Subject: Corded robot for cleaning pool floors

Hello,

We sell pool equipment online under our own brand and want a corded robot that cleans the floor of private pools. We plan on 20,000 a year. It should cost us no more than 95 euros, without cable and supply box.

Pools are up to 2.5 m deep, with slopes to 25 degrees and drain covers standing 10 mm proud. The robot must pass at least 12 m³ of water an hour, keep back grit of 0.2 mm and carry 1 kg of wet dirt. Owners should be able to alter its path to suit their pool, and empty it without tools. It lives in chlorinated water and strong sun.

The poolside box exists. It gives 24 V DC, 120 W (5 A), limits the current to 7 A and swaps polarity on a timer. Its socket takes a keyed round plug with four contacts. We also stock the cable: floating, four cores, 9.5 mm thick, 13 m long.

The robot must be IP68 at full depth, and fingers must not reach moving blades (ISO 13857). People haul these machines out full of water, so whatever they lift by must take 250 N. Most of the water should be gone in 20 seconds.

It ships assembled, by parcel. Without its cable it may weigh 7 kg and measure 550 x 420 x 400 mm, cable entry included. It must survive an 80 cm drop in its carton. Returns eat our margin, so parts that get knocked should be replaceable with a screwdriver.

The maker is an ordinary appliance firm with moulding, machining, sheet metal and assembly under one roof. Its suppliers cover castings, forgings, extrusions, springs and wire, rubber, foam, textiles, motors and electronics.

Regards,
Product manager

# The design

**What the slope and the lift demand**

Two cases size this robot. The first is a 25 degree slope with 1 kg of dirt aboard. If the dirt is sand it weighs about 6 N under water, so every newton of the robot's own submerged weight counts. The second is the haul-out: a 5.9 kg robot holding 18 litres weighs 23.9 kg, or 234 N, which the 250 N asked for covers.

**Pushing with water instead of wheels**

Driven wheels need a gearmotor and sealed shafts besides the pump. They also need grip: a 25 degree slope takes a friction coefficient of at least tan 25° = 0.47, which slimy tiles may not give. The pump has to move water anyway, so I let its jet push the robot, on four free wheels. That saves a drive and its seals, which the cost limit favours.

At 14.5 m³/h, 4.03 kg/s leaves a 55 mm mouth. If the jet contracts to four fifths of that area it runs at 2.1 m/s and pushes with 8.5 N. If it doesn't contract, the push is 6.8 N.

**One motor for both directions**

The box swaps polarity, so a brushed motor reverses with no control board in the robot. I lay it along the body with a shaft out of both ends and a propeller on each. Both have the same hand: one blows its nozzle's flap open while the other sucks its own shut. Two motors would double the dearest bought part.

The price is torque. I estimate 0.12 N m for the pumping propeller, 0.16 for the idle one and 0.04 for the seals, 0.32 in all, and 0.36 with a full bag. The motor is rated 0.42 N m at 2,330 rpm. At 2,400 a full bag would draw 5.3 A, more than the box's 5 A.

**Dry inside, cool outside**

The motor sits in a can of glass-filled polypropylene, closed by an O-ring. Each shaft end passes two greased lip seals, 8 x 22 x 7. Air round the barrel would trap the heat, so heat-conducting silicone fills the lower half of the can. That path is about 1.3 K/W, and the one through the end and the air 2 K/W. Together they make 0.79 K/W, so 26 W of loss gives a rise of 21 K.

Fingers are kept out on both sides. The intake drum has slots 4 mm wide, 7 mm from the blades. Eight plates across each outlet leave gaps under 7 mm, more than 40 mm from the blades, and straighten the jet as well.

**Steering and climbing with the same nozzles**

A steered axle would add joints in gritty water. Instead each nozzle turns by hand through 90 degrees, in clicks of 15. Its seat leans 41 degrees from upright and its mouth is slanted 19 more, so turning it swings the jet sideways. At 0 the jet lies 60 degrees from upright and gives 8.5 × sin 60° = 7.4 N along the floor. At 90 the forward part falls to 5.3 N.

Without added buoyancy I estimate a submerged weight of 15 N. With the dirt, the slope would take (15 + 6) × sin 25° = 8.9 N, more than the jet has. Two foam floats of 0.77 litres each, high in the dome, bring the weight to about 2 N and the need to 3.4 N. Floats half that size would leave 9 N and a need of 6.3 N, more than the jet gives at 75 and 90 degrees. These clear the bag by 12 mm and the cable's loop by about 4. They also keep the robot wheels down as it sinks.

**Dirt in from below, out from above**

Water enters through two belly slots of about 155 x 25 mm, at 4.03 l/s over 7,800 mm², or 0.52 m/s. Hinged flaps fall shut behind the dirt. The bag is 150 micron polyester on two wire hoops, with a saddle between them for the pump. A cartridge that drops out underneath would mean turning over a wet robot, so this one lifts out of the top. Four latches free the dome and two thumb buckles free the cartridge.

**A shell to lift full of water**

The handle belongs to a white spine over the dome. Ribs tie its feet to eight screws, about 31 N each. The tub hangs on the four latches, at most 63 N each if they share alike, and I estimate that each clamps with 85 N. The handle is 18 mm deep at its middle and 15 at its feet. Its edges are 5 mm thick, for they bear most of the bending.

Two grilles at the ends have 890 mm² of slots each, behind rubber flaps that suction holds shut. To lose 18 litres in 15 seconds the water must leave at 0.7 m/s. A third drain empties the cartridge.

**Wheels and ends that take the knocks**

The wheels are 152 mm across and the body's lowest point is 17 mm above the floor, which clears the drain covers by 7. Each wheel runs on plastic bushes on a stainless stub axle, wet and unsealed. The axle sits in a separate guard with three screws, which a driver reaches between the spokes, so a cracked guard doesn't cost a tub. The end grips are screwed on too.

**Materials and moulds**

At 20,000 a year the shell pieces are injection moulded. Those in the sun are ASA; the cartridge and ducts sit in the shade and can be cheaper ABS. The rear end is the front end turned round, so one mould each makes the grips, nozzles, seats, buckles, latch levers and brackets. The guards are handed and need two. The tub needs slides for its wheel wells and end hollows, and so draft toward each of them. Hoops and latch loops are bent wire, the bag is die-cut and sewn, and the floats are moulded foam.

**Cable, assembly and service**

The cable enters through an M20 gland with a spiral bend guard. An ear clamp below it takes the pull. A loop with 280 mm of slack runs on to an M16 gland on the can, where a small suppression board feeds the motor. Two foam floats sit on the cable 3 and 4.5 m from the robot, beyond the greatest depth.

The pump is built on the cable's end and leak-tested before it goes in. The cable is then drawn through the dome, and the pump hangs on its loop until four screws hold it. Tub, wheels and cartridge are built separately. The top goes on next, then the latch levers and loops, and last the cable's floats and plug.

**Check against the brief**

- Size: met, about 480 x 371 x 345 mm against 550 x 420 x 400.
- Mass: met by estimate, 5.9 kg against 7.
- Supply: not shown with a full bag. I estimate about 4.4 A for 0.32 N m with a clean bag and 5.3 × 0.97³ = 4.8 A with a full one. At 2,400 rpm a full bag would take 5.3 A, over the 5 A rating, which is what the idle propeller costs. So the motor is wound to run 3% slower, for 6% less push. The margin is thin and rests on guessed torques, so the current is to be measured with a full bag; over 5 A, the propellers need less pitch.
- Flow of 12 m³/h: to be tested; I expect about 14.5.
- Slope with 1 kg of dirt: to be tested at every nozzle setting with a full bag. The slope takes (2 + 6) × sin 25° = 3.4 N, against 6.8 × 5.3 / 8.5 = 4.2 N at 90 degrees from a jet that doesn't contract. The 0.8 N between them has to cover rolling friction and the push that a full bag costs: a tenth less flow would already take 4.2 × (1 - 0.9²) = 0.8 N. If the robot stalls there, the nozzles must stop short of 90 degrees. The 2 N is a small difference between large figures, so the robot is to be weighed under water too. Sharp kinks are missed: at a 25 degree crest the floor rises 100 × tan 12.5° - 76 × (1 / cos 12.5° - 1) = 20 mm between the wheels, against 17 under the belly, and at a foot over about 19 degrees the grip's lower edge hits before the wheels. Both must go higher.
- Grit of 0.2 mm: to be tested. The mesh holds it, but a little water gets round the bag through the handle's air vents and the shell's joints.
- Drain covers: the body passes 7 mm above them. Whether the jet pushes the wheels over one at every nozzle setting is to be tested.
- Altering the path: the nozzles do it, but how tightly the robot curves on a grippy floor is to be tested.
- Emptying without tools: met, every catch opens by hand.
- IP68 at 2.5 m: to be tested. The shaft seals are the wearing part.
- Sun and chlorine: ASA suits the sun, but the latch loops, always strained, are 301 steel and should be 316. The NBR seals need a soak in chlorinated water.
- Fingers: met as drawn: ISO 13857 asks 2 mm behind slots up to 4 mm, and 40 behind 6 to 8. The intake slots may get no plus tolerance.
- 250 N lift: to be tested. A handle 13 mm deep would see about 35 MPa if the load acts at one point, against about 45 that ASA bears briefly, and I wouldn't hang the full robot by it. At 18 mm deep the stress is about 35 × (13 / 18)² = 18 MPa. People lift by end grips and cable too, and neither grip screws nor ear clamp are worked out for 250 N.
- Draining in 20 seconds: to be tested. Air has to follow at 1.2 l/s, or 61 m/s through the four 2.5 mm vents alone, so these need enlarging.
- Carton drop: to be tested. The pump, about 2.4 kg on four dome screws, is the place to watch.
- Screwdriver repairs: met for wheels, for grips once the buckle in front of their middle screw is unscrewed, and for guards if the spare comes with its axle. Moving the old axle over takes a spanner.
- Cost: not costed, so the 95 euros stay open until the parts are priced. The single motor, free wheels, identical ends and ABS inside serve it.

design.py (build123d, millimetres) builds the pieces and their assembly, and ends with product, the parts list, where each made piece names the folder of its shop programs. Its other words: bodies: what moves as one, the first standing still; joins: how the copies of a body hold; joints: a tree, each at 0 in the pose drawn; after: joints that move first; holds_by: the pair that keeps a setting, or hand, or load; flexible: thin and springy; stops: copies that meet at the end of a range; followers: pushed along until they touch; rolls: how it runs on the floor; cables: drawn only; order: each copy with the way it comes from, and how far; show: about six seconds of the product at work; comes_out: pulls right out; along: threaded on before the wire is fixed; bends: pressed aside as the other moves; limbs: a latch, tab or flap that bends as part of its piece; yearly: how many are made in a year; spec: the ratings, loads, sizes and flows of such a product; drives: what moves each axis; tools: tool points with their payload. Part 1 of 3:

FILE: design.py
"""Corded jet-driven pool floor robot. The body lies along Y, with the cable end toward -Y."""

import math
from functools import cache

from build123d import *


BASE = (Align.CENTER, Align.CENTER, Align.MIN)
DRAFT = 0.6  # degrees, on bosses, ribs and pockets
GAP = 0.3  # between mouldings
PRESS = 0.14  # of a steel rod on the flats of its hole
BOTH = (-1, 1)
ENDS = [Rot(0, 0, 0), Rot(0, 0, 180)]  # the rear end is the front end turned round

# Shell
WALL, POCKET_WALL = 3, 2.4
SEAM_Z, BELLY_Z = 142, 23  # above the floor
EGG_W, EGG_L, EGG_H = 159, 240, 171  # half axes of the dome
EGG_Z = 125  # height of its centre
PLAN_POWER, CROWN_POWER = 2.35, 2.05  # how full it is, from above and from the side
DISH_R, DISH_Z = 126, 239  # hand recess
LIP_H, LIP_INSET = 2.7, 1.6  # the dome's lip inside the tub's rim
GUIDE_W, GUIDE_L, GUIDE_ANGLES = 1.8, 8, (-57, 0, 57)  # pegs under the rim lead the dome into the tub; degrees from X

# Spine and handle
SPINE_OUTLINE = [(24, 0), (26, 45), (32, 90), (41, 124), (53, 156), (62, 176), (65, 190), (61, 202), (48, 213.5), (26, 221), (0, 223.5)]
SPINE_T, BED_T = 3.4, 2.6  # the spine and the dome's floor under it
BED_END_Z = 177  # that floor ends in a land, not a feather edge
HANDLE_W, HANDLE_H, HANDLE_TOP = 46, 18, 302  # deep enough at its middle to hang the flooded robot by
HANDLE_R, HANDLE_END = 315, 80  # the arch of its underside, measured at its top, and its half length
HANDLE_CROWN_R = 235  # its top is arched more, so that its ends run into the dome's line
HANDLE_SCREW_Y, COVER_T = 40, 2
HANDLE_EDGE = 5  # the wall thickens toward the handle's lower edges, which bear most of its bending
SPINE_RIB_X, SPINE_RIB_Y, SPINE_RIB_Z, SPINE_RIB_T = 26.5, (83, 122), 257.5, 2.2  # deep enough to lift the flooded robot by
SPINE_SCREWS = [(sx * SPINE_RIB_X, sy * y, z) for y, z in ((97, 257), (SPINE_RIB_Y[1], 254)) for sx in BOTH for sy in BOTH]
COVER_RIB_X, COVER_RIB_H = 7, 5
VENT_D, DOME_VENT, COVER_VENT_PITCH = 2.5, (11, 83), 14  # the air leaves through the handle as the robot floods
STRIP_SCREWS, STRIP_BOSS_Z = [(0, s * 66) for s in BOTH], 247

# Cable entry
GLAND_Y, GLAND_Z, GLAND_WELL_D = -103, 267, 32
GLAND_THREAD = 10
CABLE_D, CABLE_HEADING = 9.5, -33
SPIRAL_STRAIGHT, SPIRAL_R, SPIRAL_L = 41, 58, 35  # the bend guard: straight part, bend, bent length

# Nozzles
NOZZLE_Y, NOZZLE_Z, NOZZLE_TILT = 182, 233, 41
NOZZLE_FOOT_R, NOZZLE_MOUTH_R, JET_R = 43.5, 33, 27.5
MOUTH_SHIFT, MOUTH_H, MOUTH_TILT = 6, 16.5, 19  # the mouth is slanted, so turning the nozzle steers
SPIGOT_R, SPIGOT_L, HOOK = 41, 9, 1.1
SEAT_T, SEAT_FLANGE = 4, 2
DETENT_R, DETENT_DEPTH = 2.8, 1
DETENT_PRELOAD, DETENT_ROOT = 0.5, 35  # the nub is moulded so far out from its notch's centre, and presses on an arm that is free from this Y
DETENT_AT = SPIGOT_R + GAP + DETENT_DEPTH - DETENT_R
SCALE_R, SCALE_STEP, SCALE_MARKS = 52.5, 15, 7
NOZZLE_TURN = SCALE_STEP * (SCALE_MARKS - 1)
NOZZLE_SET = (45, 30)  # front and rear, degrees on the scale
FLAP_R, FLAP_T, FLAP_TONGUE = 29.5, 2, 24
FLAP_HINGE_Y, KNUCKLE_R, FLAP_PIN_D = 27.3, 2.6, 2

# Latches, in their own frame on the seam
LATCH_X, LATCH_Y, LATCH_ANGLE = 96.5, 203.8, 45
RECESS_W, RECESS_D, RECESS_R = 45, 5, 135
RECESS_DOWN, RECESS_UP = 52, 20  # into tub and dome
RECESS_LEAN, RECESS_BEVEL = 6, 47  # degrees
LEVER_W, LEVER_L, LEVER_WALL, LEVER_FRONT = 29, 44, 2.2, -4
LEVER_PIN, LEVER_PIN_D = (-1, -6), 2.5  # depth and height from the seam, and size
LOOP_PIVOT = (1.8, -19)  # behind the lever's pin, so the shut latch is past centre
LOOP_R, LOOP_WIRE, LOOP_CENTRE = 17, 2.5, 1
LOOP_END, LOOP_BEND = 8.5, 5
LOOP_STRAIN = 0.7  # less 0.23 of play in pin and loop, it clamps with about 85 N
LEVER_CHEEK, LEVER_RIB_Z, LEVER_UNDERCUT = 3.5, -32, 3.5  # the tip is cut back underneath for a fingertip
BRACKET_T, BRACKET_SCREWS, BRACKET_HOLE = 2.4, (-14.5, -25), 3.4
BRACKET_PEGS, BRACKET_PEG_D = [(s * 6, -7) for s in BOTH], 4  # they locate the bracket and bear the loop's pull

# Wheels
WHEEL_X, WHEEL_Y = 150, 100  # the wheel's inner face and half the wheelbase
TYRE_R, TYRE_W, TREADS, TREAD_W = 76, 32, 36, 5
RIM_R, BARREL_R = 66, 69.8
SPOKES, SPOKE_DEPTH, HUB_RISE = 5, 17, 2.5
WINDOW_CORNER, SPOKE_BLEND = 3, 0.9
WHEEL_TURN = (68, 6, 10, 50)
CAP_D, CAP_FLOOR = 25, 1.8
TYRE_LIP, BUSH_FLANGE = 3.5, 1
RIM_LEDGE = TYRE_W - TYRE_LIP - 2.2

# Wheel wells, guards and axles
GUARD_X, GUARD_R, GUARD_BOTTOM = 170, 84, 45
WELL_X, WELL_R = 124, GUARD_R + 0.2  # tub and dome close round the guards, since the pump sucks on the shell
GUARD_SCREWS = [(145, 114), (147, 59), (50, 66)]  # y, z
GUARD_T, GUARD_SEAT_X = 2.6, 134
AXLE_SEAT_X, AXLE_SEAT_T = 145.5, 3.5
AXLE_D, AXLE_L, STUD_L = 9.8, 31, 16  # it runs wet and gritty in bushes of 10
COLLAR_ACROSS, COLLAR_T = 15, 3.2  # the axle's hexagon
HUB_L = AXLE_L - 2 * (BUSH_FLANGE + GAP)

# End grips and drains
GRIP_OUTLINE = [(0, 88), (30, 86), (54, 77), (69, 61), (74, 45), (69, 34.5), (45, 31), (0, 30)]
GRIP_OPENING = [(0, 72.5), (25, 70.5), (45, 63.5), (56, 53), (52, 43), (28, 38.5), (0, 37.5)]
GRIP_T, GRIP_HEEL = 3.7, 193.5
BAR_D, BAR_Y, BAR_Z = 17, 235, 54  # the bar across the opening
BAR_R, BAR_ARC = 108, 80  # its bow
GRIP_SCREWS = [(0, 221, 81), (-64, 198, 56), (64, 198, 56)]  # x, depth of the seat, z: all above the cartridge's rim, for a straight driver
NICHE_W, NICHE_Y, NICHE_TOP = 104, 184, 73  # room for the fingers
DRAIN_Z, DRAIN_SLOTS, DRAIN_PITCH, DRAIN_W = 33, 11, 7, 4.4  # 1800 mm2 in all, to drain in 15 s
DRAIN_SCREW_Z, DRAIN_HOLE, DRAIN_FLAP_T = 61, 4.4, 1.5
DRAIN_HALF = DRAIN_SLOTS * DRAIN_PITCH / 2 + 3.5

# Filter cartridge
TRAY_W, TRAY_L, TRAY_R = 199.4, 247.4, 30
TRAY_Z, TRAY_WALL = 17, 2.3
SEAT_Z, FLANGE_OUT = 50, 16.5  # where it rests in the tub
COLLAR_OUT, COLLAR_TOP = 8.5, 68  # the bag is clamped round this collar
GASKET_W, GASKET_T, GASKET_SQUEEZE = 5, 3, 1  # foam under the flange
CORD_D, CORD_SQUEEZE = 2.5, 0.4  # the cord in the bag's hem
RING_T, RING_TOP = 4.2, 66
RING_EAR, RING_EAR_T = (77, 101, 150), 2.4  # to lift it by: from x, to x, out to y
CLIP_W, CLIP_FREE = 9, 10.5  # slots free each clip so far up the ring
SIDE_CLIP_Y, END_CLIP_X = 60, 68
CLIP_BARB, CLIP_TAIL = 0.8, 10  # the side clips run on under the flange, for a thumb
TRAY_DRAIN_X, TRAY_DRAIN_RISE = -55, 5.5
BAG_T, RIDGE_X, RIDGE_Z, SADDLE_Z = 0.5, 67, 163, 92  # two ridges, with the pump between them
HOOP_D, HOOP_Y, HOOP_BEND, SOCKET_TOP = 3, 127.5, 9, 72
INLET_W, INLET_L, INLET_Y, INLET_TOP = 156, 26, 90, 29
INLET_HINGE_Y, INLET_LUG_X, ROD_D = 68, 46, 3
INLET_OPEN, INLET_RIB_H = 70, 5.5
BUCKLE_W, BUCKLE_Z, BUCKLE_FOOT, BUCKLE_TOP = 100, 34, 3, 90
BUCKLE_T, BUCKLE_HOOK, BUCKLE_HOOK_W = 2.6, 2.9, 68
BUCKLE_SCREW, BUCKLE_HEEL = (43, 132), 152  # screwed inboard of the hook, so that suction on the cartridge draws the hook shut
BUCKLE_STOP = (45, 7, 62)  # x, depth behind the leaf's front, top
RIM_Z = SEAT_Z - GASKET_T + GASKET_SQUEEZE
FLANGE_Z = SEAT_Z + 2.5
HOOP_FOOT = FLANGE_Z + 3

# Pump
PUMP_Z = 158
MOTOR_D, MOTOR_L, PILOT_D, PILOT_L, PEG_R = 80, 90, 25, 4.5, 19
SHAFT_D, SHAFT_END, SHAFT_FLAT = 8, 100, 3
SEAL_D, SEAL_W, SEALS = 22, 7, 2  # at each end two shaft seals 8 x 22 x 7, with grease packed between them
WAVE_D, WAVE_BORE, WAVE_T, WAVE_H = 35, 25.3, 0.4, 1.2  # a wave spring washer 25 x 35, 2.1 high when free
SHIM_T = 0.5
CAN_R, CAN_RISE, CAN_GLAND, CAN_WALL = 56, 13, 55, 2.5  # the can's axis and its gland lie above the shaft
CAN_SCREWS, CAN_SCREW_R, CAN_SPIGOT = 6, CAN_R + 8.5, 3.3
CAN_END = (MOTOR_L + WAVE_H + SHIM_T) / 2
CAN_FACE = CAN_END + WALL
MOTOR_SHIFT = CAN_END - MOTOR_L / 2  # the wave washer holds the motor against the can's closed end
DAM_T, DAM_L, POTTING_L = 2.8, 82, 80
SEAL_Z = CAN_END + PILOT_L + 0.2
SEAL_TOP = SEAL_Z + SEALS * SEAL_W
DUCT_R, DUCT_WALL, DUCT_LIP = 35.5, 2.5, 1.5
DUCT_SCREW_X, DUCT_EAR = 49.5, CAN_FACE + 11
INTAKE_R, INTAKE_END, BELL_L = 40.5, 86, 4  # the screen is a drum, which narrows to the propeller
INTAKE_SLOTS, INTAKE_W, INTAKE_PITCH = 6, 3.3, 5.8  # with draft the slots are 4 wide at most, and 7 from the blades (ISO 13857)
INTAKE_SPINE, INTAKE_RIB, INTAKE_RIB_T = 4.5, 28, 2.4
SHELF_X, SHELF_END, SHELF_Z, SHELF_T, KEEL_T = 35, 128, 104, 2.4, 2  # it holds the bag's saddle down, off the screen
VANES, VANE_PITCH, VANE_T, VANE_L, VANE_AT = 8, 8, 2.3, 24, 53  # too close and stiff for a finger to spring apart: gaps under 7, over 40 from the blades (ISO 13857)
PROP_R, PROP_PITCH, PROP_HUB = 34.8, 48, 15
BLADES, BLADE_T, PROP_SWEEP = 3, 2.2, 70
FOOT_X, FOOT_Y, FOOT_Z, FOOT_T = 58, 150, 226, 3  # where the pump hangs in the dome
DOME_BOSS_D = 9
PUMP = Pos(0, 0, PUMP_Z) * Rot(90, 0, 0)  # Z along the shaft toward the front, Y up

# Suppression board in the can
BOARD_W, BOARD_H, BOARD_T = 52, 22, 1.6
BOARD_AT, BOARD_HOLE = (0, 52, -36), (22, -5)
BOARD_PLUGS, CONTACT_PITCH = {"J1": (-6, 5), "J2": (11, 5)}, 3.96

# Trim floats in the dome, one each side of the pump
TRIM_W, TRIM_L, TRIM_R, TRIM_Z = 81, 172, 10, 178  # width, length, corner, and height of the underside, 12 above the bag
TRIM_MIDDLE = (103.5, 51)  # clear of the pump and of the cable's service loop
TRIM_X, TRIM_Y = 97, 20  # its boss
TRIM_BOSS_Z, TRIM_SQUEEZE, TRIM_WELL_D = 238, 1, 24  # the washer squeezes the foam against the dome
TRIM_WASHER_D, TRIM_WASHER_T = 16, 1.2

# Floats and plug on the cable
FLOAT_D, FLOAT_L = 30, 40
FLOAT_BORE = CABLE_D - 1  # the foam is stretched over the cable and grips it
FLOATS_APART = 65  # on the 13 m cable the two floats sit 3 and 4.5 m from the robot, on the surface
PLUG_D, PLUG_L = 26, 55


def slope(angle):
    return math.tan(math.radians(angle))


def pilot(screw_d):
    """The mouth of the hole for a thread-forming screw."""
    return round(0.8 * screw_d + 0.1, 1)


def turned(*profile, at=Plane.XY):
    """A profile of (radius, height) points, revolved."""
    with BuildPart() as part:
        with BuildSketch(Plane.XZ):
            Polygon(*profile, align=None)
        revolve(axis=Axis.Z)
    return at.location * part.part


def post(origin, way, d, length, draft=DRAFT):
    """A round boss or core pin, d across at its origin; it narrows along its way."""
    at = Plane(origin, z_dir=way)
    return Solid.make_cone(d / 2, d / 2 - length * slope(draft), length, at) if draft else Solid.make_cylinder(d / 2, length, at)


def crush_hole(origin, way, d, length):
    """A hexagon hole for a rod: its flats are crushed and grip it."""
    with BuildPart() as hole:
        with BuildSketch(Plane(origin, z_dir=way)):
            RegularPolygon((d - PRESS) / 2, 6, major_radius=False)
        extrude(amount=length)
    return hole.part.solid()


def slab(x0, x1, y0, y1, z0, z1):
    return Solid.make_box(x1 - x0, y1 - y0, z1 - z0, Plane((x0, y0, z0)))


def closed_curve(points):
    """A smooth ring through an even number of points, in two halves."""
    p, half = [Vector(point) for point in points] * 2, len(points) // 2
    ways = [(p[k + 1] - p[k - 1]) * (2 / 3) - (p[k + 2] - p[k - 2]) / 12 for k in (0, half)]
    return Wire([Edge.make_spline(p[k : k + half + 1], ways[::turn], parameters=list(range(half + 1)), scale=False) for k, turn in ((0, 1), (half, -1))])


def grown(outline, by, count=48):
    """Points on the smooth closed curve through a clockwise outline, moved outward."""
    curve = Edge.make_spline([Vector(p) for p in outline], periodic=True)
    steps = [k / count for k in range(count)]
    return [curve @ t + Vector(0, 0, 1).cross(curve % t) * by for t in steps]


def hollowed(outer, room, z, open_to):
    """The wall between a body and the room in it. Both are cut off at height z; the wall is open upward (1) or downward (-1)."""
    faces, rims = [], []
    for solid in (outer, room):
        body = solid.solid().split(Plane((0, 0, z), z_dir=(0, 0, -open_to)))
        mouth = body.faces().filter_by(Plane.XY).sort_by(Axis.Z)[-1 if open_to > 0 else 0]
        faces += [face for face in body.faces() if not face.is_same(mouth)]
        rims.append(mouth.outer_wire())
    return Solid(Shell([*faces, Face(rims[0], rims[1:])]))


# ---------------------------------------------------------------- outer form


def oval(z, half_w, half_l, power):
    turns = [2 * math.pi * k / 32 for k in range(32)]
    radii = [(abs(math.cos(t)) ** power + abs(math.sin(t)) ** power) ** (-1 / power) for t in turns]
    return closed_curve([(half_w * r * math.cos(t), half_l * r * math.sin(t), z) for r, t in zip(radii, turns)])


def egg_row(z, inset=0):
    size = (1 - ((z - EGG_Z) / (EGG_H - inset)) ** CROWN_POWER) ** (1 / CROWN_POWER)
    return z, (EGG_W - inset) * size, (EGG_L - inset) * size, PLAN_POWER


def hull_row(z, inset=0):
    """The tub's section: nearly upright under the seam, then tucked in to the belly, squarer as it goes down."""
    _, half_w, half_l, power = egg_row(SEAM_Z)
    depth = SEAM_Z - BELLY_Z
    f = max(SEAM_Z - z, 0) / depth
    half_w -= 0.075 * (SEAM_Z - z) + 12 * f**10 + inset * math.hypot(1, 0.075 + 120 * f**9 / depth)
    half_l -= 0.03 * (SEAM_Z - z) + 61 * f**4.6 + inset * math.hypot(1, 0.03 + 61 * 4.6 * f**3.6 / depth)
    return z, half_w, half_l, power - 0.12 * f + 1.5 * f**4.6


@cache
def egg(inset):
    low, high = math.asin((SEAM_Z - 6 - EGG_Z) / EGG_H), math.radians(74 - inset / 4)
    return Solid.make_loft([oval(*egg_row(EGG_Z + (EGG_H - inset) * math.sin(low + (high - low) * k / 11), inset)) for k in range(12)])


@cache
def hull(inset):
    low, high = BELLY_Z + max(inset, 0), SEAM_Z + 2
    return Solid.make_loft([oval(*hull_row(low + (high - low) * (k / 13) ** 1.4, inset)) for k in range(14)])


def dish(inset):
    return Pos(0, 0, DISH_Z + DISH_R) * Rot(0, -90, 0) * Solid.make_sphere(DISH_R + inset, angle1=-90, angle2=90)


@cache
def skin(inset):
    """The top with its hand recess, or the room so far under it."""
    return egg(inset) - dish(inset)


def seam_plate(inset, z0, z1):
    return Solid.extrude(Face(oval(z0, *egg_row(SEAM_Z, inset)[1:])), (0, 0, z1 - z0))


@cache
def spine_plan(grow):
    """The spine's outline, drawn down through the dome with draft."""
    half = [(x, -y) for x, y in SPINE_OUTLINE] + [(-x, -y) for x, y in SPINE_OUTLINE[-2:0:-1]]
    outline = half + [(-x, -y) for x, y in half]
    return Solid.make_loft([closed_curve([p + Vector(0, 0, z) for p in grown(outline, grow + (z - NOZZLE_Z) * slope(DRAFT), 96)]) for z in (170, 310)], ruled=True)


NOZZLE_SEAT = Plane((0, -NOZZLE_Y, NOZZLE_Z), x_dir=(1, 0, 0), z_dir=(0, -math.sin(math.radians(NOZZLE_TILT)), math.cos(math.radians(NOZZLE_TILT))))
MOUTH = Plane(Pos(0, -MOUTH_SHIFT, MOUTH_H) * Rot(MOUTH_TILT, 0, 0))
# In a latch's frame X runs along the wall and Y into it
LATCHES = [end * Pos(s * LATCH_X, -LATCH_Y, SEAM_Z) * Rot(0, 0, s * LATCH_ANGLE) for end in ENDS for s in BOTH]


def on_egg(point, way):
    """Where the line from a point inside the dome, along way, comes out."""
    inside, outside = point, point + way * 30
    for _ in range(30):
        p = (inside + outside) / 2
        _, half_w, half_l, power = egg_row(p.Z)
        inside, outside = (p, outside) if abs(p.X / half_w) ** power + abs(p.Y / half_l) ** power < 1 else (inside, p)
    return inside


def arch(y, radius, x0, x1, draft, bottom=0):
    """An arch over an axle with straight legs, from x0 to x1; a positive draft narrows it toward x1."""
    with BuildPart() as part:
        with BuildSketch(Plane.YZ.offset(x0)):
            with BuildLine():
                ThreePointArc((y + radius, TYRE_R), (y, TYRE_R + radius), (y - radius, TYRE_R))
                Polyline((y - radius, TYRE_R), (y - radius, bottom), (y + radius, bottom), (y + radius, TYRE_R))
            make_face()
        extrude(amount=abs(x1 - x0), dir=(math.copysign(1, x1 - x0), 0, 0), taper=draft)
    return part.part


def wells(draft=-DRAFT):
    """The tub's wheel wells, which open outward for their slides; with the guards' own draft, the dome's arches."""
    return [end * arch(s * WHEEL_Y, WELL_R, WELL_X, 200, draft) for end in ENDS for s in BOTH]


# ---------------------------------------------------------------- top shell


def dome_recess(grow):
    """The hollow round a latch lug: its floor leans with the dome, then runs out upright."""
    knee = RECESS_D + RECESS_UP * slope(RECESS_LEAN)
    floor = turned((0, -8), (RECESS_R - RECESS_D + 8 * slope(RECESS_LEAN) - grow, -8), (RECESS_R - knee - grow, RECESS_UP), (RECESS_R - knee - grow - 0.5, 50), (0, 50))
    with BuildPart() as recess:
        with BuildSketch(Plane.XY.offset(-6)):
            Polygon((-RECESS_W / 2 - grow - 4, -14), (RECESS_W / 2 + grow + 4, -14), (RECESS_W / 2 + grow - 3, 20), (-RECESS_W / 2 - grow + 3, 20), align=None)
        extrude(amount=52, taper=-DRAFT)
        add(Pos(0, RECESS_R, 0) * Rot(0, 0, 90) * floor, mode=Mode.SUBTRACT)
    return recess.part


def half_round(radius, front, back, low, rise=0):
    """A half-round block on the seam, with draft on its sides and front."""
    with BuildPart() as block:
        with BuildSketch(Plane.XZ.offset(-back)):
            with BuildLine():
                foot = (radius * math.cos(0.1), LOOP_CENTRE + rise + radius * math.sin(0.1))
                ThreePointArc(foot, (0, LOOP_CENTRE + rise + radius), (-foot[0], foot[1]))
                Polyline((-foot[0], foot[1]), (-radius - 0.05, low), (radius + 0.05, low), foot)
            make_face()
        extrude(amount=back - front + 3)
        split(bisect_by=Plane((0, front, 0), z_dir=(0, 1, -slope(3))))
    return block.part


def latch_lug():
    """The lug that a wire loop hooks over, with a lip in front of the wire. It stands a little into the wire, which the shut latch strains."""
    seat = LOOP_R - LOOP_WIRE / 2 - 0.3
    with BuildPart() as lug:
        add(half_round(seat, -3.5, RECESS_D + 6, 0, 0.3 + LOOP_STRAIN))
        add(half_round(seat - 0.6, -3.5, LOOP_PIVOT[0] - LOOP_WIRE / 2 - 0.2, 0, 2.5 + LOOP_STRAIN))
        split(bisect_by=Plane((0, RECESS_D + 1.6, 0), z_dir=(0, -1, slope(RECESS_LEAN))))
    return lug.part


def lug_pocket():
    """A lug is cored from below, in front of the dome's wall, which stays closed."""
    with BuildPart() as pocket:
        add(half_round(LOOP_R - 4.2, -1.1, RECESS_D + 2, -1))
        split(bisect_by=Plane((0, RECESS_D + 0.5, 0), z_dir=(0, -1, -slope(1))))
    return pocket.part


def guide_peg(angle):
    """A rib on the dome's wall that runs on below the rim, with a lead-in."""
    _, half_w, half_l, power = egg_row(SEAM_Z, WALL)
    cos, sin = math.cos(math.radians(angle)), math.sin(math.radians(angle))
    r = ((cos / half_w) ** power + abs(sin / half_l) ** power) ** (-1 / power)
    outward = Vector((cos / half_w) ** (power - 1) / half_w, math.copysign(abs(sin / half_l) ** (power - 1) / half_l, sin))
    rim = Plane((r * cos, r * sin, SEAM_Z - LIP_H), x_dir=-outward, z_dir=(0, 0, 1))
    with BuildPart() as peg:
        with BuildSketch(rim):
            with Locations((2, 0)):
                Rectangle(6, GUIDE_W)
        extrude(amount=45, taper=-DRAFT)
        add(egg(WALL - 0.7), mode=Mode.INTERSECT)
        for z, near, far, width in ((0, 0.7, 5, GUIDE_W), (-GUIDE_L, 2.8, 4.8, GUIDE_W - 0.2)):
            with BuildSketch(rim.offset(z)):
                with Locations(((near + far) / 2, 0)):
                    Rectangle(far - near, width)
        loft()
    return peg.part


def nozzle_holes():
    return [end * turned((0, -14), (50, -14), (50, 40), (0, 40), at=NOZZLE_SEAT) for end in ENDS]


def boss_cups():
    """Where the bosses of spine and hand strip stand in the dome."""
    return SPINE_SCREWS + [(x, y, STRIP_BOSS_Z) for x, y in STRIP_SCREWS]


def spine_ribs(grow):
    """The ribs that tie the handle's feet to the spine's bosses, or blocks so much larger."""
    near, far = SPINE_RIB_Y
    with BuildPart() as ribs:
        with BuildSketch(Plane.XY.offset(SPINE_RIB_Z - grow)):
            with GridLocations(2 * SPINE_RIB_X, near + far, 2, 2):
                Rectangle(SPINE_RIB_T + 2 * grow, far - near + 2 * grow)
        extrude(amount=26, taper=-DRAFT)
    return ribs.solids()


@cache
def make_dome():
    bed = SPINE_T + 0.2
    bosses = [(sx * FOOT_X, sy * FOOT_Y, FOOT_Z) for sx in BOTH for sy in BOTH] + [(s * TRIM_X, s * TRIM_Y, TRIM_BOSS_Z) for s in BOTH]
    with BuildPart() as room:
        add(skin(WALL))
        add(spine_plan(BED_T).split(Plane.XY.offset(BED_END_Z)) - skin(bed + BED_T), mode=Mode.SUBTRACT)  # floor under the spine
        add([at * dome_recess(BED_T) for at in LATCHES], mode=Mode.SUBTRACT)
        add([post(p, (0, 0, 1), DOME_BOSS_D, 35, -DRAFT) for p in bosses], mode=Mode.SUBTRACT)  # bosses for the pump and the trim floats
        add([post((x, y, z - BED_T), (0, 0, 1), 13.6, 26, -DRAFT) for x, y, z in boss_cups()], mode=Mode.SUBTRACT)
        add(spine_ribs(GAP + 2.2), mode=Mode.SUBTRACT)
    with BuildPart() as outer:
        add(skin(0))
        add(spine_plan(GAP) - skin(bed), mode=Mode.SUBTRACT)
        add([at * dome_recess(0) for at in LATCHES], mode=Mode.SUBTRACT)
    with BuildPart() as dome:
        add(hollowed(outer.part, room.part, SEAM_Z - LIP_H, -1))
        add(slab(-200, 200, -280, 280, SEAM_Z - 10, SEAM_Z) - seam_plate(LIP_INSET, SEAM_Z - 11, SEAM_Z + 1), mode=Mode.SUBTRACT)
        add([at * slab(-RECESS_W / 2 - 6, RECESS_W / 2 + 6, -5, 20, -8, 0) for at in LATCHES], mode=Mode.SUBTRACT)
        add([at * latch_lug() for at in LATCHES])
        add([end * peg for peg in map(guide_peg, GUIDE_ANGLES) for end in ENDS])
        add([at * lug_pocket() for at in LATCHES], mode=Mode.SUBTRACT)
        add(wells(DRAFT), mode=Mode.SUBTRACT)
        add(nozzle_holes(), mode=Mode.SUBTRACT)
        add([gland_hole(), *dome_vents(), *spine_ribs(GAP)], mode=Mode.SUBTRACT)
        add([post(p, (0, 0, 1), pilot(4.2), 20) for p in bosses], mode=Mode.SUBTRACT)
        add([turned((0, -5), (2.3, -5), (2.3, 0), (4.5, 0), (4.8, 25), (0, 25), at=Plane(p)) for p in boss_cups()], mode=Mode.SUBTRACT)
    return dome.part


def gland_hole():
    return post((0, GLAND_Y, GLAND_Z - 15), (0, 0, 1), GLAND_WELL_D + 5, 40, -DRAFT)


def dome_vents():
    return [post((sx * DOME_VENT[0], sy * DOME_VENT[1], GLAND_Z - 8), (0, 0, 1), VENT_D, 20, -DRAFT) for sx in BOTH for sy in BOTH]


@cache
def make_trim_float():
    """Closed-cell foam that lies against the inside of the dome, whose ridge keeps it from turning. It makes the robot sink wheels down."""
    seat = (TRIM_X, TRIM_Y, TRIM_BOSS_Z - TRIM_SQUEEZE)
    with BuildPart() as block:
        with BuildSketch(Plane.XY.offset(TRIM_Z)):
            with Locations(TRIM_MIDDLE):
                RectangleRounded(TRIM_W, TRIM_L, TRIM_R)
        extrude(amount=HANDLE_TOP - TRIM_Z, taper=1.5)
        add(skin(WALL), mode=Mode.INTERSECT)
        add([post(seat, (0, 0, 1), DOME_BOSS_D + 2 * GAP, 40, -1.5), post(seat, (0, 0, -1), TRIM_WELL_D, 65, -1.5)], mode=Mode.SUBTRACT)
    return block.part


def handle_bar(inset, edge=0):
    """The handle: a flat arch on short skirts, swept over the recess; or the room so far under its crown and inside its edges."""
    depth = HANDLE_H + 1  # the underside is cut a little above the skirts
    half, low, skirt = HANDLE_W / 2 - edge, HANDLE_CROWN_R - depth, 18 - inset
    with BuildPart() as bar:
        with BuildSketch(Plane.XZ):
            with BuildLine():
                crown = (depth - inset) * 4 / 3
                Bezier((half, low), (half - 0.06 * crown, low + crown), (0.06 * crown - half, low + crown), (-half, low))
                Polyline((-half, low), (-half - 0.06 * skirt, low - skirt), (half + 0.06 * skirt, low - skirt), (half, low))
            make_face()
        revolve(axis=Axis.X, revolution_arc=60)
    return Pos(0, 0, HANDLE_TOP - HANDLE_CROWN_R) * Rot(-30, 0, 0) * bar.part


def handle_drum(rise):
    """A drum that the handle's underside lies on, or a larger one."""
    return Pos(0, 0, HANDLE_TOP - HANDLE_R) * Rot(0, 90, 0) * Solid.make_cylinder(HANDLE_R - HANDLE_H + rise, 120, Plane((0, 0, -60)))


def between_ends(half_length):
    """All that lies between the handle's ends; it narrows upward."""
    with BuildPart() as part:
        with BuildSketch(Plane.YZ):
            with Locations((0, 270)):
                Trapezoid(2 * half_length + 80 * slope(1), 80, 89)
        extrude(amount=55, both=True)
    return part.part


HANDLE_SEAT_Z = HANDLE_TOP - HANDLE_R + math.sqrt((HANDLE_R - HANDLE_H) ** 2 - HANDLE_SCREW_Y**2) + 2.6


def seat_hole():
    return post(NOZZLE_SEAT.origin - NOZZLE_SEAT.z_dir * 9, NOZZLE_SEAT.z_dir, 2 * NOZZLE_FOOT_R + 0.8, 18, 0)


def seat_key(play):
    return slab(-1.5 - play, 1.5 + play, NOZZLE_FOOT_R - 0.5, NOZZLE_FOOT_R + 1.5 + play, -SEAT_T - 0.5, 1.6 - SEAT_T + play)


@cache
def make_nozzle_seat():
    """The ring that a nozzle turns in, with a notch for each mark of the scale and a track for its stop."""
    bore, collar, low = SPIGOT_R + GAP, NOZZLE_FOOT_R + 0.3, -SEAT_T - SEAT_FLANGE
    with BuildPart() as seat:
        add(turned((bore, -SEAT_T), (bore + 0.05, -0.4), (bore + 0.45, 0), (collar - 0.1, 0), (collar, -SEAT_T), (46, -SEAT_T), (46, low), (bore + 1.7, low), (bore + 1.7, -SEAT_T)))
        add(seat_key(0))
        with BuildSketch(Plane.XY.offset(-SEAT_T)):
            with PolarLocations(DETENT_AT, SCALE_MARKS, 180, SCALE_STEP * SCALE_MARKS):
                Circle(DETENT_R + 0.1)
        extrude(amount=SEAT_T + 1, taper=-DRAFT, mode=Mode.SUBTRACT)
        with BuildSketch(Plane.XZ.rotated((0, 0, -4))):
            Polygon((30, -2), (SPIGOT_R + 1.7, -2), (SPIGOT_R + 1.7, 1), (30, 1), align=None)
        revolve(axis=Axis.Z, revolution_arc=NOZZLE_TURN + 8, mode=Mode.SUBTRACT)
    return seat.part


def scale_dots():
    """The dots that the nozzle is set by, largest at 0."""
    dots = []
    for k in range(SCALE_MARKS):
        r, angle = 2.6 - 0.2 * k, math.radians(k * SCALE_STEP)
        under = Vector(-SCALE_R * math.sin(angle), -SCALE_R * math.cos(angle), -20)
        at, along_x, along_y = [on_egg(NOZZLE_SEAT.from_local_coords(under + step), NOZZLE_SEAT.z_dir) for step in ((0, 0), (1, 0), (0, 1))]
        surface = Plane(at, z_dir=(along_x - at).cross(along_y - at))
        dots.append(Solid.extrude(Face(Wire.make_circle(r, surface)).translate((0, 0, -1)), (0, 0, 3)))
    return dots


@cache
def make_spine():
    well = Plane((0, GLAND_Y, GLAND_Z))
    with BuildPart() as room:
        add(skin(SPINE_T))
        add(handle_bar(SPINE_T, HANDLE_EDGE) & dish(SPINE_T + 1))
        add(turned((0, -SPINE_T), (GLAND_WELL_D / 2 + 2.2, -SPINE_T), (GLAND_WELL_D / 2 + 2.5, 25), (0, 25), at=well), mode=Mode.SUBTRACT)
        add([post(p, (0, 0, 1), 8.4, 25, -DRAFT) for p in SPINE_SCREWS], mode=Mode.SUBTRACT)
        add(spine_ribs(0), mode=Mode.SUBTRACT)
        add([post((0, s * HANDLE_SCREW_Y, HANDLE_SEAT_Z + 1.6), (0, 0, 1), 6.2, 12, -DRAFT) for s in BOTH], mode=Mode.SUBTRACT)
    with BuildPart() as spine:
        add(hollowed(skin(0) + (handle_bar(0) & dish(1)), room.part, 175, -1))
        add(spine_plan(0), mode=Mode.INTERSECT)
        add(handle_drum(0) & between_ends(HANDLE_END), mode=Mode.SUBTRACT)
        add([end * turned((38, -SEAT_T), (46.5, -SEAT_T), (48.6, -2.2), (45.4, 1), (38, 1), at=NOZZLE_SEAT) for end in ENDS])  # collars for the nozzle seats
        add([end * turned((0, -SEAT_T), (46.2, -SEAT_T), (50.2, -SEAT_T - 3.5), (0, -SEAT_T - 3.5), at=NOZZLE_SEAT) for end in ENDS], mode=Mode.SUBTRACT)
        add([end * seat_hole() for end in ENDS], mode=Mode.SUBTRACT)
        add([end * cut for end in ENDS for cut in (NOZZLE_SEAT.location * seat_key(0.1), *scale_dots())], mode=Mode.SUBTRACT)
        add(turned((0, -5), (10.15, -5), (10.15, 0), (GLAND_WELL_D / 2 - 0.3, 0), (GLAND_WELL_D / 2 + 0.1, 30), (0, 30), at=well), mode=Mode.SUBTRACT)  # for an M20 gland
        add([post((x, y, z), (0, 0, 1), pilot(4.2), 15 if abs(y) == SPINE_RIB_Y[1] else 19) for x, y, z in SPINE_SCREWS], mode=Mode.SUBTRACT)
        add([post((0, s * HANDLE_SCREW_Y, HANDLE_SEAT_Z), (0, 0, 1), pilot(2.9), 8.6) for s in BOTH], mode=Mode.SUBTRACT)
    return spine.part


@cache
def make_handle_cover():
    seats = [Plane((0, s * HANDLE_SCREW_Y, HANDLE_SEAT_Z)) for s in BOTH]
    with BuildPart() as cover:
        add(handle_drum(COVER_T) - handle_drum(0))
        add(handle_bar(SPINE_T + GAP, HANDLE_EDGE + GAP) & between_ends(HANDLE_END - GAP), mode=Mode.INTERSECT)
        with BuildPart():  # ribs
            with BuildSketch(Plane.XY.offset(272)):
                with Locations(*[(s * COVER_RIB_X, 0) for s in BOTH]):
                    Rectangle(1.8, 2 * HANDLE_END - 24)
            extrude(amount=22, taper=DRAFT)
            add(handle_drum(COVER_T + COVER_RIB_H) - handle_drum(1), mode=Mode.INTERSECT)
        add([post((0, (k - 1.5) * COVER_VENT_PITCH, 280), (0, 0, 1), VENT_D, 8, -DRAFT) for k in range(4)], mode=Mode.SUBTRACT)
        add([turned((0, -1.8), (4.8, -1.8), (4.7, 1.6), (0, 1.6), at=seat) for seat in seats])
        add([turned((0, -5), (3.2, -5), (3.1, 0), (1.6, 0), (1.6, 3), (0, 3), at=seat) for seat in seats], mode=Mode.SUBTRACT)
    return cover.part


@cache
def make_hand_strip():
    with BuildPart() as strip:
        add(dish(SPINE_T))
        add(spine_plan(0) & between_ends(HANDLE_END - GAP) & slab(-50, 50, -100, 100, 200, 290), mode=Mode.INTERSECT)
        add([post((x, y, STRIP_BOSS_Z), (0, 0, 1), 7.4, 14, -DRAFT) for x, y in STRIP_SCREWS])
        add(dish(0), mode=Mode.SUBTRACT)
        with BuildPart():  # walls that close the handle's ends
            with BuildSketch(Plane.XY.offset(263)):
                with Locations(*[(0, s * (HANDLE_END - 1.7)) for s in BOTH]):
                    Rectangle(HANDLE_W - 0.5, 2.2)
            extrude(amount=10.2, taper=1)
            add(dish(1), mode=Mode.INTERSECT)
        add([post((x, y, STRIP_BOSS_Z), (0, 0, 1), pilot(3.5), 8) for x, y in STRIP_SCREWS], mode=Mode.SUBTRACT)
    return strip.part


def flap_pin_hole():
    return crush_hole(MOUTH.from_local_coords((-30, FLAP_HINGE_Y, 0)), (1, 0, 0), FLAP_PIN_D, 60)


def tongue_notch():
    return MOUTH.location * slab(-FLAP_TONGUE / 2, FLAP_TONGUE / 2, FLAP_HINGE_Y - 4, FLAP_HINGE_Y + 12, -KNUCKLE_R - 0.15, 5)


def spring_slots():
    """Slots under the foot that free two hook arms and the detent arm."""
    with BuildPart() as slots:
        with BuildSketch(Plane.YZ):
            Polygon((9, 0), (-23, 0), (-23, -1.4), (9, -1.4), align=None)
            Polygon((-DETENT_ROOT, 0), (-50, 0), (-50, -1.4), (-DETENT_ROOT, -1.4), align=None)
        extrude(amount=50, both=True)
    return slots.part


@cache
def make_nozzle():
    floor = -FLAP_T - 0.2
    with BuildPart() as nozzle:
        with BuildSketch(Plane.XY.offset(1.5)):
            Circle(NOZZLE_FOOT_R)
        with BuildSketch(MOUTH):
            Circle(NOZZLE_MOUTH_R)
        loft()
        add(turned((0, -SPIGOT_L), (SPIGOT_R - 0.6, -SPIGOT_L), (SPIGOT_R, 1 - SPIGOT_L), (SPIGOT_R, 0), (NOZZLE_FOOT_R, 0), (NOZZLE_FOOT_R, 1.5), (0, 1.5)))
        for angle, height, radius in ((60, 12, 26), (120, 12, 26), (-25, 7, 12), (205, 7, 12)):  # finger dents
            a = math.radians(angle)
            foot, top = Vector(NOZZLE_FOOT_R * math.cos(a), NOZZLE_FOOT_R * math.sin(a), 1.5), MOUTH.from_local_coords((NOZZLE_MOUTH_R * math.cos(a), NOZZLE_MOUTH_R * math.sin(a), 0))
            way = Vector(-math.sin(a), math.cos(a), 0).cross(top - foot).normalized()
            with Locations(foot + (top - foot) * 0.48 + way * (radius - height / 14)):
                Sphere(radius, mode=Mode.SUBTRACT)
        with BuildSketch():  # pointer
            Polygon((-2, 1 - NOZZLE_FOOT_R), (0, -NOZZLE_FOOT_R - 0.2), (2, 1 - NOZZLE_FOOT_R), (0, 3 - NOZZLE_FOOT_R), align=None)
        extrude(amount=3.4, taper=3)
        for turn in (-7, 173):  # hooks
            with BuildSketch(Plane.XZ.rotated((0, 0, turn))):
                Polygon((SPIGOT_R - 1, -SEAT_T - 0.2), (SPIGOT_R + HOOK, -SEAT_T - 0.2), (SPIGOT_R + HOOK, -SEAT_T - 1), (SPIGOT_R - 1, -SPIGOT_L + 0.2), align=None)
            revolve(axis=Axis.Z, revolution_arc=14)
        with BuildSketch(Plane.XY.offset(-SEAT_T)):  # detent
            with Locations((0, -DETENT_AT - DETENT_PRELOAD)):
                Circle(DETENT_R)
        extrude(amount=SEAT_T - 1)
        with BuildSketch(Plane.XZ.rotated((0, 0, 86.1))):  # stop
            Polygon((SPIGOT_R - 1, -1.8), (SPIGOT_R + 1.5, -1.8), (SPIGOT_R + 1.5, 0), (SPIGOT_R - 1, 0), align=None)
        revolve(axis=Axis.Z, revolution_arc=7.8)
        add(spring_slots(), mode=Mode.SUBTRACT)
        add([slab(3, 30, -50, -DETENT_ROOT, -SPIGOT_L - 1, -1), slab(-50, 50, 6, 9, -SPIGOT_L - 1, -1)], mode=Mode.SUBTRACT)
        add(turned((0, -SPIGOT_L - 1), (SPIGOT_R - 2.1, -SPIGOT_L - 1), (SPIGOT_R - 2.3, 0.2), (0, 0.2)), mode=Mode.SUBTRACT)
        with BuildSketch(Plane.XY.offset(0.2)):
            Circle(SPIGOT_R - 2.3)
        with BuildSketch(MOUTH.offset(floor - 2.2)):
            Circle(NOZZLE_MOUTH_R - 1.8)
        loft(mode=Mode.SUBTRACT)
        add(turned((0, floor - 2.4), (JET_R + 1, floor - 2.4), (JET_R, floor), (FLAP_R - 0.5, floor), (FLAP_R + 0.95, 1), (0, 1), at=MOUTH), mode=Mode.SUBTRACT)
        for s in BOTH:  # ears for the flap's pin
            with BuildSketch(Plane(MOUTH.from_local_coords((s * (FLAP_TONGUE / 2 + 2), FLAP_HINGE_Y, 0)), x_dir=MOUTH.y_dir, z_dir=(1, 0, 0))):
                with BuildLine():
                    RadiusArc((-2.4, 1), (2.4, 1), 2.6)
                    Polyline((2.4, 1), (2.6, 0), (1.45, floor - 1.6), (-3.7, floor - 0.1), (-2.4, 1))
                make_face()
            extrude(amount=2, both=True)
        add(tongue_notch(), mode=Mode.SUBTRACT)
        add(flap_pin_hole(), mode=Mode.SUBTRACT)
    return nozzle.part


@cache
def make_nozzle_flap():
    with BuildPart() as flap:
        add(turned((0, -FLAP_T - 0.2), (FLAP_R - 0.95, -FLAP_T - 0.2), (FLAP_R, 0), (0, 0)))
        add(slab(-30, 30, FLAP_HINGE_Y - 4.3, 40, -5, 5), mode=Mode.SUBTRACT)
        with BuildSketch(Plane.YZ):  # tongue, knuckle, and the ridge that stops the flap when open
            with Locations((FLAP_HINGE_Y, 0)):
                Circle(KNUCKLE_R)
                Polygon((-6, 0), (-6, -FLAP_T - 0.2), (0, -FLAP_T - 0.2), (KNUCKLE_R, 0), (KNUCKLE_R - 0.05, 3.4), (1.4, 3.4), (-1, 1), (-1, 0), align=None)
        extrude(amount=FLAP_TONGUE / 2 - GAP, both=True)
        add(post((-20, FLAP_HINGE_Y, 0), (1, 0, 0), FLAP_PIN_D + 0.25, 40, 0), mode=Mode.SUBTRACT)
    return flap.part


# ---------------------------------------------------------------- base


def tub_recess(grow=0):
    """The hollow for a latch, with bevelled sides; grown, the bulge that it makes inside, which runs out downward."""
    bottom, lean = (-RECESS_DOWN - 50, slope(DRAFT)) if grow else (1.5 - RECESS_DOWN, 0)
    with BuildPart() as recess:
        for y in (14, -14):
            width, low = RECESS_W + 2 * (3.4 - y) * slope(RECESS_BEVEL) + 2.9 * grow, bottom + y * slope(3)
            with BuildSketch(Plane.XZ.offset(-y)):
                with Locations((0, (low + 10) / 2)):
                    Trapezoid(width + 2, 10 - low, 89) if grow else RectangleRounded(width, 10 - low, 2.5)
        loft(ruled=True)
        floor = RECESS_R - grow
        add(Pos(0, RECESS_R + RECESS_D, 0) * Rot(0, 0, 90) * turned((0, -120), (floor - 120 * lean, -120), (floor + 20 * lean, 20), (0, 20)), mode=Mode.SUBTRACT)
    return recess.part


def bracket_holes():
    return [post((0, 0, z), (0, 1, 0), BRACKET_HOLE, RECESS_D + 3.4, 0) for z in BRACKET_SCREWS]


def peg_holes():
    return [post((x, 0, z), (0, 1, 0), BRACKET_PEG_D, RECESS_D + 3.4, 0) for x, z in BRACKET_PEGS]


def niche(x, width, top, rise, back, grow=0):
    """An arched hollow in the front end, open downward, with draft toward the front and the belly."""
    half = width / 2 + grow
    with BuildPart() as part:
        with BuildSketch(Plane.XZ.offset(back - grow - 1)):
            with BuildLine():
                ThreePointArc((x + half, top - rise), (x, top + grow), (x - half, top - rise))
                Polyline((x - half, top - rise), (x - half - 1, 10), (x + half + 1, 10), (x + half, top - rise))
            make_face()
        extrude(amount=270 - back, taper=-DRAFT)
        split(bisect_by=Plane((0, grow - back, top), z_dir=(0, -1, -slope(DRAFT) * bool(grow))))
    return part.part


def niches(grow=0):
    """The finger hollow behind a grip, and the pockets for the grip's bosses."""
    return [niche(0, NICHE_W, NICHE_TOP, 26, NICHE_Y, grow), *[niche(x, 8.6, z + 4.3, 4, y, grow) for x, y, z in GRIP_SCREWS]]


def drain_grille():
    """The slots of a drain, and the hole for its flap's screw at the origin."""
    with BuildSketch() as grille:
        for k in range(DRAIN_SLOTS):
            x = (k - DRAIN_SLOTS // 2) * DRAIN_PITCH
            height = 21 - round(x * x / 300)
            with Locations((x, DRAIN_Z - DRAIN_SCREW_Z + height / 2)):
                SlotOverall(height, DRAIN_W, rotation=90)
        Circle(DRAIN_HOLE / 2)
    return grille.sketch


def end_holes():
    """The drain grille, and the holes for the screws of drain flap and grip."""
    with BuildPart() as holes:
        with BuildSketch(Plane.XZ.offset(NICHE_Y + 1)):
            with Locations((0, DRAIN_SCREW_Z)):
                add(drain_grille())
        extrude(amount=-4.6)
        add([post((x, -y - 1, z), (0, 1, 0), 3.9, 4, 0) for x, y, z in GRIP_SCREWS])
    return holes.part


def well_bulge(y):
    """The inside of a wheel well's wall, with draft toward the rim."""
    radius = WELL_R + 2.8
    with BuildPart() as bulge:
        with BuildSketch(Plane.YZ.offset(WELL_X - 6)):
            with BuildLine():
                foot = (radius * math.cos(0.02), TYRE_R + radius * math.sin(0.02))
                ThreePointArc((y + foot[0], foot[1]), (y, TYRE_R + radius), (y - foot[0], foot[1]))
                Polyline((y - foot[0], foot[1]), (y - radius - 1, 10), (y + radius + 1, 10), (y + foot[0], foot[1]))
            make_face()
        extrude(amount=50, taper=-DRAFT)
        split(bisect_by=Plane((WELL_X - POCKET_WALL, 0, SEAM_Z), z_dir=(1, 0, -slope(DRAFT))))
    return bulge.part


def cartridge_outline(out):
    """The tray's outline at its seat, or one so far outside it."""
    with BuildSketch() as outline:
        RectangleRounded(TRAY_W + 2 * out, TRAY_L + 2 * out, TRAY_R + out)
    return outline.sketch


def cartridge_block(out, z0, z1, lean, at=SEAT_Z):
    """A block of the cartridge's outline, out at height at; with a positive lean it narrows upward."""
    return Solid.make_loft([(Pos(0, 0, z) * cartridge_outline(out - (z - at) * slope(lean))).wire() for z in (z0, z1)], ruled=True)


@cache
def make_tub_moulding():
    studs = [(sx, sy * y, z) for sx in BOTH for sy in BOTH for y, z in GUARD_SCREWS]
    buckle_bosses = [(sx * BUCKLE_SCREW[0], sy * BUCKLE_SCREW[1], BUCKLE_Z) for sx in BOTH for sy in BOTH]
    with BuildPart() as room:
        add(hull(WALL))
        add([end * well_bulge(s * WHEEL_Y) for end in ENDS for s in BOTH], mode=Mode.SUBTRACT)
        add([at * tub_recess(POCKET_WALL) for at in LATCHES], mode=Mode.SUBTRACT)
        add([end * hollow for end in ENDS for hollow in niches(POCKET_WALL)], mode=Mode.SUBTRACT)
        add(cartridge_block(2.6, BELLY_Z, RIM_Z, DRAFT), mode=Mode.SUBTRACT)  # the rim that the cartridge sits on
        add([post(p, (0, 0, -1), 7.4, 10, -DRAFT) for p in buckle_bosses], mode=Mode.SUBTRACT)
    with BuildPart() as tub:
        add(hollowed(hull(0), room.part, SEAM_Z, 1))
        add(seam_plate(LIP_INSET - 0.25, SEAM_Z - LIP_H - GAP, SEAM_Z + 1) - seam_plate(WALL + 0.6, SEAM_Z - 5, SEAM_Z + 2), mode=Mode.SUBTRACT)
        add(wells(), mode=Mode.SUBTRACT)
        add([at * tub_recess() for at in LATCHES], mode=Mode.SUBTRACT)
        add([end * hollow for end in ENDS for hollow in niches()], mode=Mode.SUBTRACT)
        add([end * end_holes() for end in ENDS], mode=Mode.SUBTRACT)
        add(cartridge_block(GAP, BELLY_Z - 1, SEAT_Z + 1, DRAFT), mode=Mode.SUBTRACT)
        add([post((s * (WELL_X - 1), y, z), (s, 0, 0), 8.8, GUARD_SEAT_X - WELL_X + 1) for s, y, z in studs])
        add([post((s * GUARD_SEAT_X, y, z), (-s, 0, 0), pilot(4.2), 11) for s, y, z in studs], mode=Mode.SUBTRACT)
        add([post(p, (0, 0, -1), pilot(3.5), 8.5) for p in buckle_bosses], mode=Mode.SUBTRACT)
        with BuildSketch(Plane.XY.offset(BUCKLE_Z)):  # ribs under the buckles' heels
            with GridLocations(0, 2 * (BUCKLE_HEEL - 2), 1, 2):
                Rectangle(BUCKLE_W - 30, 1.8)
        extrude(amount=BELLY_Z + 2 - BUCKLE_Z, taper=-DRAFT)
        x, behind, top = BUCKLE_STOP
        with BuildSketch(Plane.XY.offset(top)):  # ribs that keep a thumb from overbending the buckles
            with GridLocations(2 * x, 2 * (BUCKLE_Y + behind + 9), 2, 2):
                Rectangle(1.4, 18)
        extrude(amount=BELLY_Z + 2 - top, taper=-DRAFT)
    return tub.part


@cache
def make_tub():
    with BuildPart() as tub:
        add(make_tub_moulding())
        add([at * hole for at in LATCHES for hole in bracket_holes() + peg_holes()], mode=Mode.SUBTRACT)
    return tub.part

@cache
def make_guard():
    """The guard at +X, +Y: a cowl on a back plate, which carries the axle."""
    back, inside = WELL_X, GUARD_R - 3
    with BuildPart() as guard:
        add(arch(WHEEL_Y, GUARD_R, back, GUARD_X, DRAFT))
        add(arch(WHEEL_Y, inside, back + GUARD_T, GUARD_X + 1, -DRAFT, -5), mode=Mode.SUBTRACT)
        wing = arch(WHEEL_Y, GUARD_R, back, 90, DRAFT) - arch(WHEEL_Y, inside, back, 89, -DRAFT, -5)
        add((wing & slab(80, back, WHEEL_Y, 200, GUARD_BOTTOM, SEAM_Z - 2)) - hull(-0.4))  # the cowl runs on to the tub's corner
        with BuildSketch(Plane.XZ):
            Polygon((80, GUARD_BOTTOM + 1), (back + 1.3, GUARD_BOTTOM), (180, GUARD_BOTTOM + 2), (180, -10), (80, -10), align=None)
        extrude(amount=-200, mode=Mode.SUBTRACT)
        with BuildSketch(Plane.XZ.offset(-WHEEL_Y)):
            with BuildLine():
                Spline((back + 2.8, GUARD_BOTTOM - 1), (148, 72), (163, 98), (GUARD_X + 0.5, 128))
                Polyline((GUARD_X + 0.5, 128), (180, 128), (180, GUARD_BOTTOM - 1), (back + 2.8, GUARD_BOTTOM - 1))
            make_face()
        extrude(amount=-100, mode=Mode.SUBTRACT)
        axle = Plane((0, WHEEL_Y, TYRE_R), z_dir=(1, 0, 0))
        add(turned((0, back + 1), (19, back + 1), (14, AXLE_SEAT_X), (0, AXLE_SEAT_X), at=axle))
        add(turned((0, back - 1), (16.4, back - 1), (12, AXLE_SEAT_X - AXLE_SEAT_T), (4.15, AXLE_SEAT_X - AXLE_SEAT_T), (4.15, 150), (0, 150), at=axle), mode=Mode.SUBTRACT)
        with BuildSketch(Plane.YZ.offset(back + 1)):  # pads over the tub's bosses
            with Locations(*GUARD_SCREWS):
                RectangleRounded(18, 18, 3)
        extrude(amount=GUARD_SEAT_X + GUARD_T - back - 1, taper=3)
        with BuildSketch(Plane.YZ.offset(back)):
            with Locations(*GUARD_SCREWS):
                RectangleRounded(13, 13, 1.5)
        extrude(amount=GUARD_SEAT_X - back, taper=3, mode=Mode.SUBTRACT)
        add([post((back, y, z), (1, 0, 0), 4.6, 20, 0) for y, z in GUARD_SCREWS], mode=Mode.SUBTRACT)
    return guard.part


@cache
def make_guard_mirrored():
    with BuildPart() as guard:
        add(mirror(make_guard(), Plane.XZ), mode=Mode.REPLACE)
    return guard.part


def spoke_window(grow=0):
    """The opening between two spokes, running on past the rim."""
    with BuildSketch() as window:
        Polygon((17.5 - 1.6 * grow, 0), (80, -48.5 - 1.25 * grow), (80, 48.5 + 1.25 * grow), align=None)
        fillet(window.vertices().sort_by(Axis.X)[0], 7 + grow)
    return window.sketch


def wheel_face(under):
    """The wheel's crowned face, or a surface so far under it, and all behind."""
    with BuildPart() as part:
        with BuildSketch(Plane.XZ):
            with BuildLine():
                ThreePointArc((10, TYRE_W + HUB_RISE - under), (40, TYRE_W + 0.7 * HUB_RISE - under), (72, TYRE_W - 0.5 - under))
                Polyline((72, TYRE_W - 0.5 - under), (72, -2), (0, -2), (0, TYRE_W + HUB_RISE - under), (10, TYRE_W + HUB_RISE - under))
            make_face()
        revolve(axis=Axis.Z)
    return part.part


def wheel_inside():
    """The ring of room between hub and rim."""
    return turned((8.3, -1), (BARREL_R - 2.2, -1), (BARREL_R - 2.7, RIM_LEDGE), (RIM_R - 2.7, RIM_LEDGE), (RIM_R - 2.9, 40), (8.9, 40))


def wheel_windows():
    with BuildPart() as windows:
        with BuildSketch(Plane.XY.offset(TYRE_W + HUB_RISE + 1)):
            with PolarLocations(0, SPOKES):
                add(spoke_window())
        extrude(amount=-TYRE_W, taper=-DRAFT)
        add(wheel_inside(), mode=Mode.INTERSECT)
        split(bisect_by=Plane.XY.offset(RIM_LEDGE), keep=Keep.BOTTOM)
        with BuildSketch() as mouth:  # at the face the corners are round
            add(spoke_window(-0.3))
            Circle(RIM_R - 3, mode=Mode.INTERSECT)
            fillet(mouth.vertices().filter_by(lambda v: abs(v.Y) > 20), WINDOW_CORNER)
        with BuildSketch(Plane.XY.offset(TYRE_W + HUB_RISE + 1)) as mouths:
            with PolarLocations(0, SPOKES):
                add(mouth.sketch)
        extrude(mouths.sketch, amount=RIM_LEDGE - TYRE_W - HUB_RISE - 1, taper=-1.2)
    return windows.part


@cache
def make_wheel():
    shoulder = TYRE_W - TYRE_LIP
    with BuildPart() as room:
        add(wheel_inside())
        add(wheel_face(2.4), mode=Mode.INTERSECT)
        add(turned((0, HUB_L - 2.4), (CAP_D / 2 + 2.4, HUB_L - 2.4), (CAP_D / 2 + 2.6, 40), (0, 40)), mode=Mode.SUBTRACT)
        with BuildSketch(Plane.XY.offset(TYRE_W + HUB_RISE)):  # the spokes are channels
            with PolarLocations(0, SPOKES):
                add(spoke_window(2.3))
        extrude(amount=-SPOKE_DEPTH - HUB_RISE, taper=DRAFT, mode=Mode.SUBTRACT)
        add(wheel_windows())
    with BuildPart() as wheel:
        seat = [(6.4, 0), (6, 0.4), (6, 5.4), (5.7, 6.3)]  # for a bush
        bore = [*[(r, HUB_L - z) for r, z in seat], (5.5, HUB_L / 2), *seat[::-1]]
        add(turned(*bore, (BARREL_R, 0), (BARREL_R - 0.5, shoulder), (RIM_R, shoulder), (RIM_R - 0.2, 40), (CAP_D / 2 + 0.5, 40), (CAP_D / 2 + GAP, HUB_L)))
        add(wheel_face(0), mode=Mode.INTERSECT)
        add(room.part, mode=Mode.SUBTRACT)
        face = max(wheel.faces().filter_by(lambda f: f.bounding_box().min.Z > TYRE_W - 1), key=lambda f: f.area)
        fillet([edge for window in face.wires() if len(window.edges()) > 4 for edge in window.edges()], SPOKE_BLEND)
    return wheel.part


@cache
def make_tyre():
    shoulder, squeeze = TYRE_W - TYRE_LIP, 1.5  # it is stretched onto the rim
    with BuildPart() as tyre:
        with BuildSketch(Plane.XZ):
            with BuildLine():
                Polyline((TYRE_R - 5, TYRE_W - 0.5), (RIM_R, TYRE_W - 0.5), (RIM_R + 0.05, shoulder), (BARREL_R - 0.5 - squeeze, shoulder), (BARREL_R - squeeze, 0), (TYRE_R - 5, 0))
                Spline((TYRE_R - 5, 0), (TYRE_R - 2.2, 3), (TYRE_R - 0.6, 9), (TYRE_R, TYRE_W / 2), (TYRE_R - 0.6, TYRE_W - 9), (TYRE_R - 2.2, TYRE_W - 3.3), (TYRE_R - 5, TYRE_W - 0.5))
            make_face()
        revolve(axis=Axis.Z)
        for s, start in ((-1, 2.5), (1, 2.5 + 180 / TREADS)):  # two staggered rows of notches
            with BuildSketch(Plane.XY.offset(TYRE_W / 2 + s * 0.5)):
                with PolarLocations(TYRE_R + 0.2, TREADS, start):
                    Rectangle(4, TREAD_W)
            extrude(amount=s * TYRE_W / 2, taper=-1, mode=Mode.SUBTRACT)
    return tyre.part


@cache
def make_hub_cap():
    with BuildPart() as cap:
        add(turned((2.7, 0), (CAP_D / 2, 0), (CAP_D / 2 - 0.1, 2.6), (CAP_D / 2 - 1.2, 3.5), (5.5, 4), (5.4, CAP_FLOOR), (2.7, CAP_FLOOR)))
    return cap.part


def grip_prism(half_outline, lean):
    """A grip's outline drawn along the body; with a positive lean it narrows toward the front."""
    outline = half_outline + [(-x, z) for x, z in half_outline[-2:0:-1]]
    return Solid.make_loft([closed_curve([(p.X, y, p.Y) for p in grown(outline, (y + 215) * slope(lean), 40)]) for y in (-250, -170)], ruled=True)


def grip_bar(inset):
    """The bar across a grip: a round front on straight flanks."""
    r, centre = BAR_D / 2 - inset, BAR_R - BAR_D / 2
    with BuildPart() as bar:
        with BuildSketch(Plane.XZ):
            with BuildLine():
                x, z = (centre + 0.4 * r, 0.92 * r) if inset else (centre + 0.05 * r, r)
                ThreePointArc((x, -z), (centre + r, 0), (x, z))
                Polyline((x, z), (centre - 14, r + 0.5), (centre - 14, -r - 0.5), (x, -z))
            make_face()
        revolve(axis=Axis.Z, revolution_arc=BAR_ARC)
    return Pos(0, BAR_R - BAR_Y, BAR_Z) * Rot(0, 0, -90 - BAR_ARC / 2) * bar.part


def bar_clearance():
    """The room behind the bar's lower flank, which ends square."""
    return Solid.extrude(Face(oval(*hull_row(BAR_Z - BAR_D / 2 + 1.6, -GAP - 0.2))), (0, 0, -3))


@cache
def make_grip():
    with BuildPart() as grip:
        add(hull(-GRIP_T) & grip_prism(GRIP_OUTLINE, 1.5))
        add(grip_prism(GRIP_OPENING, -1.5), mode=Mode.SUBTRACT)
        fillet(grip.faces().filter_by(GeomType.BSPLINE).sort_by(Axis.Y)[0].edges(), 1.5)
        add(grip_bar(0) - bar_clearance())
        add(grip_bar(2.6), mode=Mode.SUBTRACT)
        add(hull(-GAP), mode=Mode.SUBTRACT)
        split(bisect_by=Plane.XZ.offset(GRIP_HEEL))
        add([post((x, -y, z), (0, -1, 0), 7.4, 30, -DRAFT) & hull(-2) for x, y, z in GRIP_SCREWS])
        add([post((x, -y, z), (0, -1, 0), pilot(3.5), 30) & hull(-1.4) for x, y, z in GRIP_SCREWS], mode=Mode.SUBTRACT)
    return grip.part


LEVER_FACE = Plane((0, LEVER_FRONT, LEVER_PIN[1]), z_dir=(0, -1, -slope(4)))
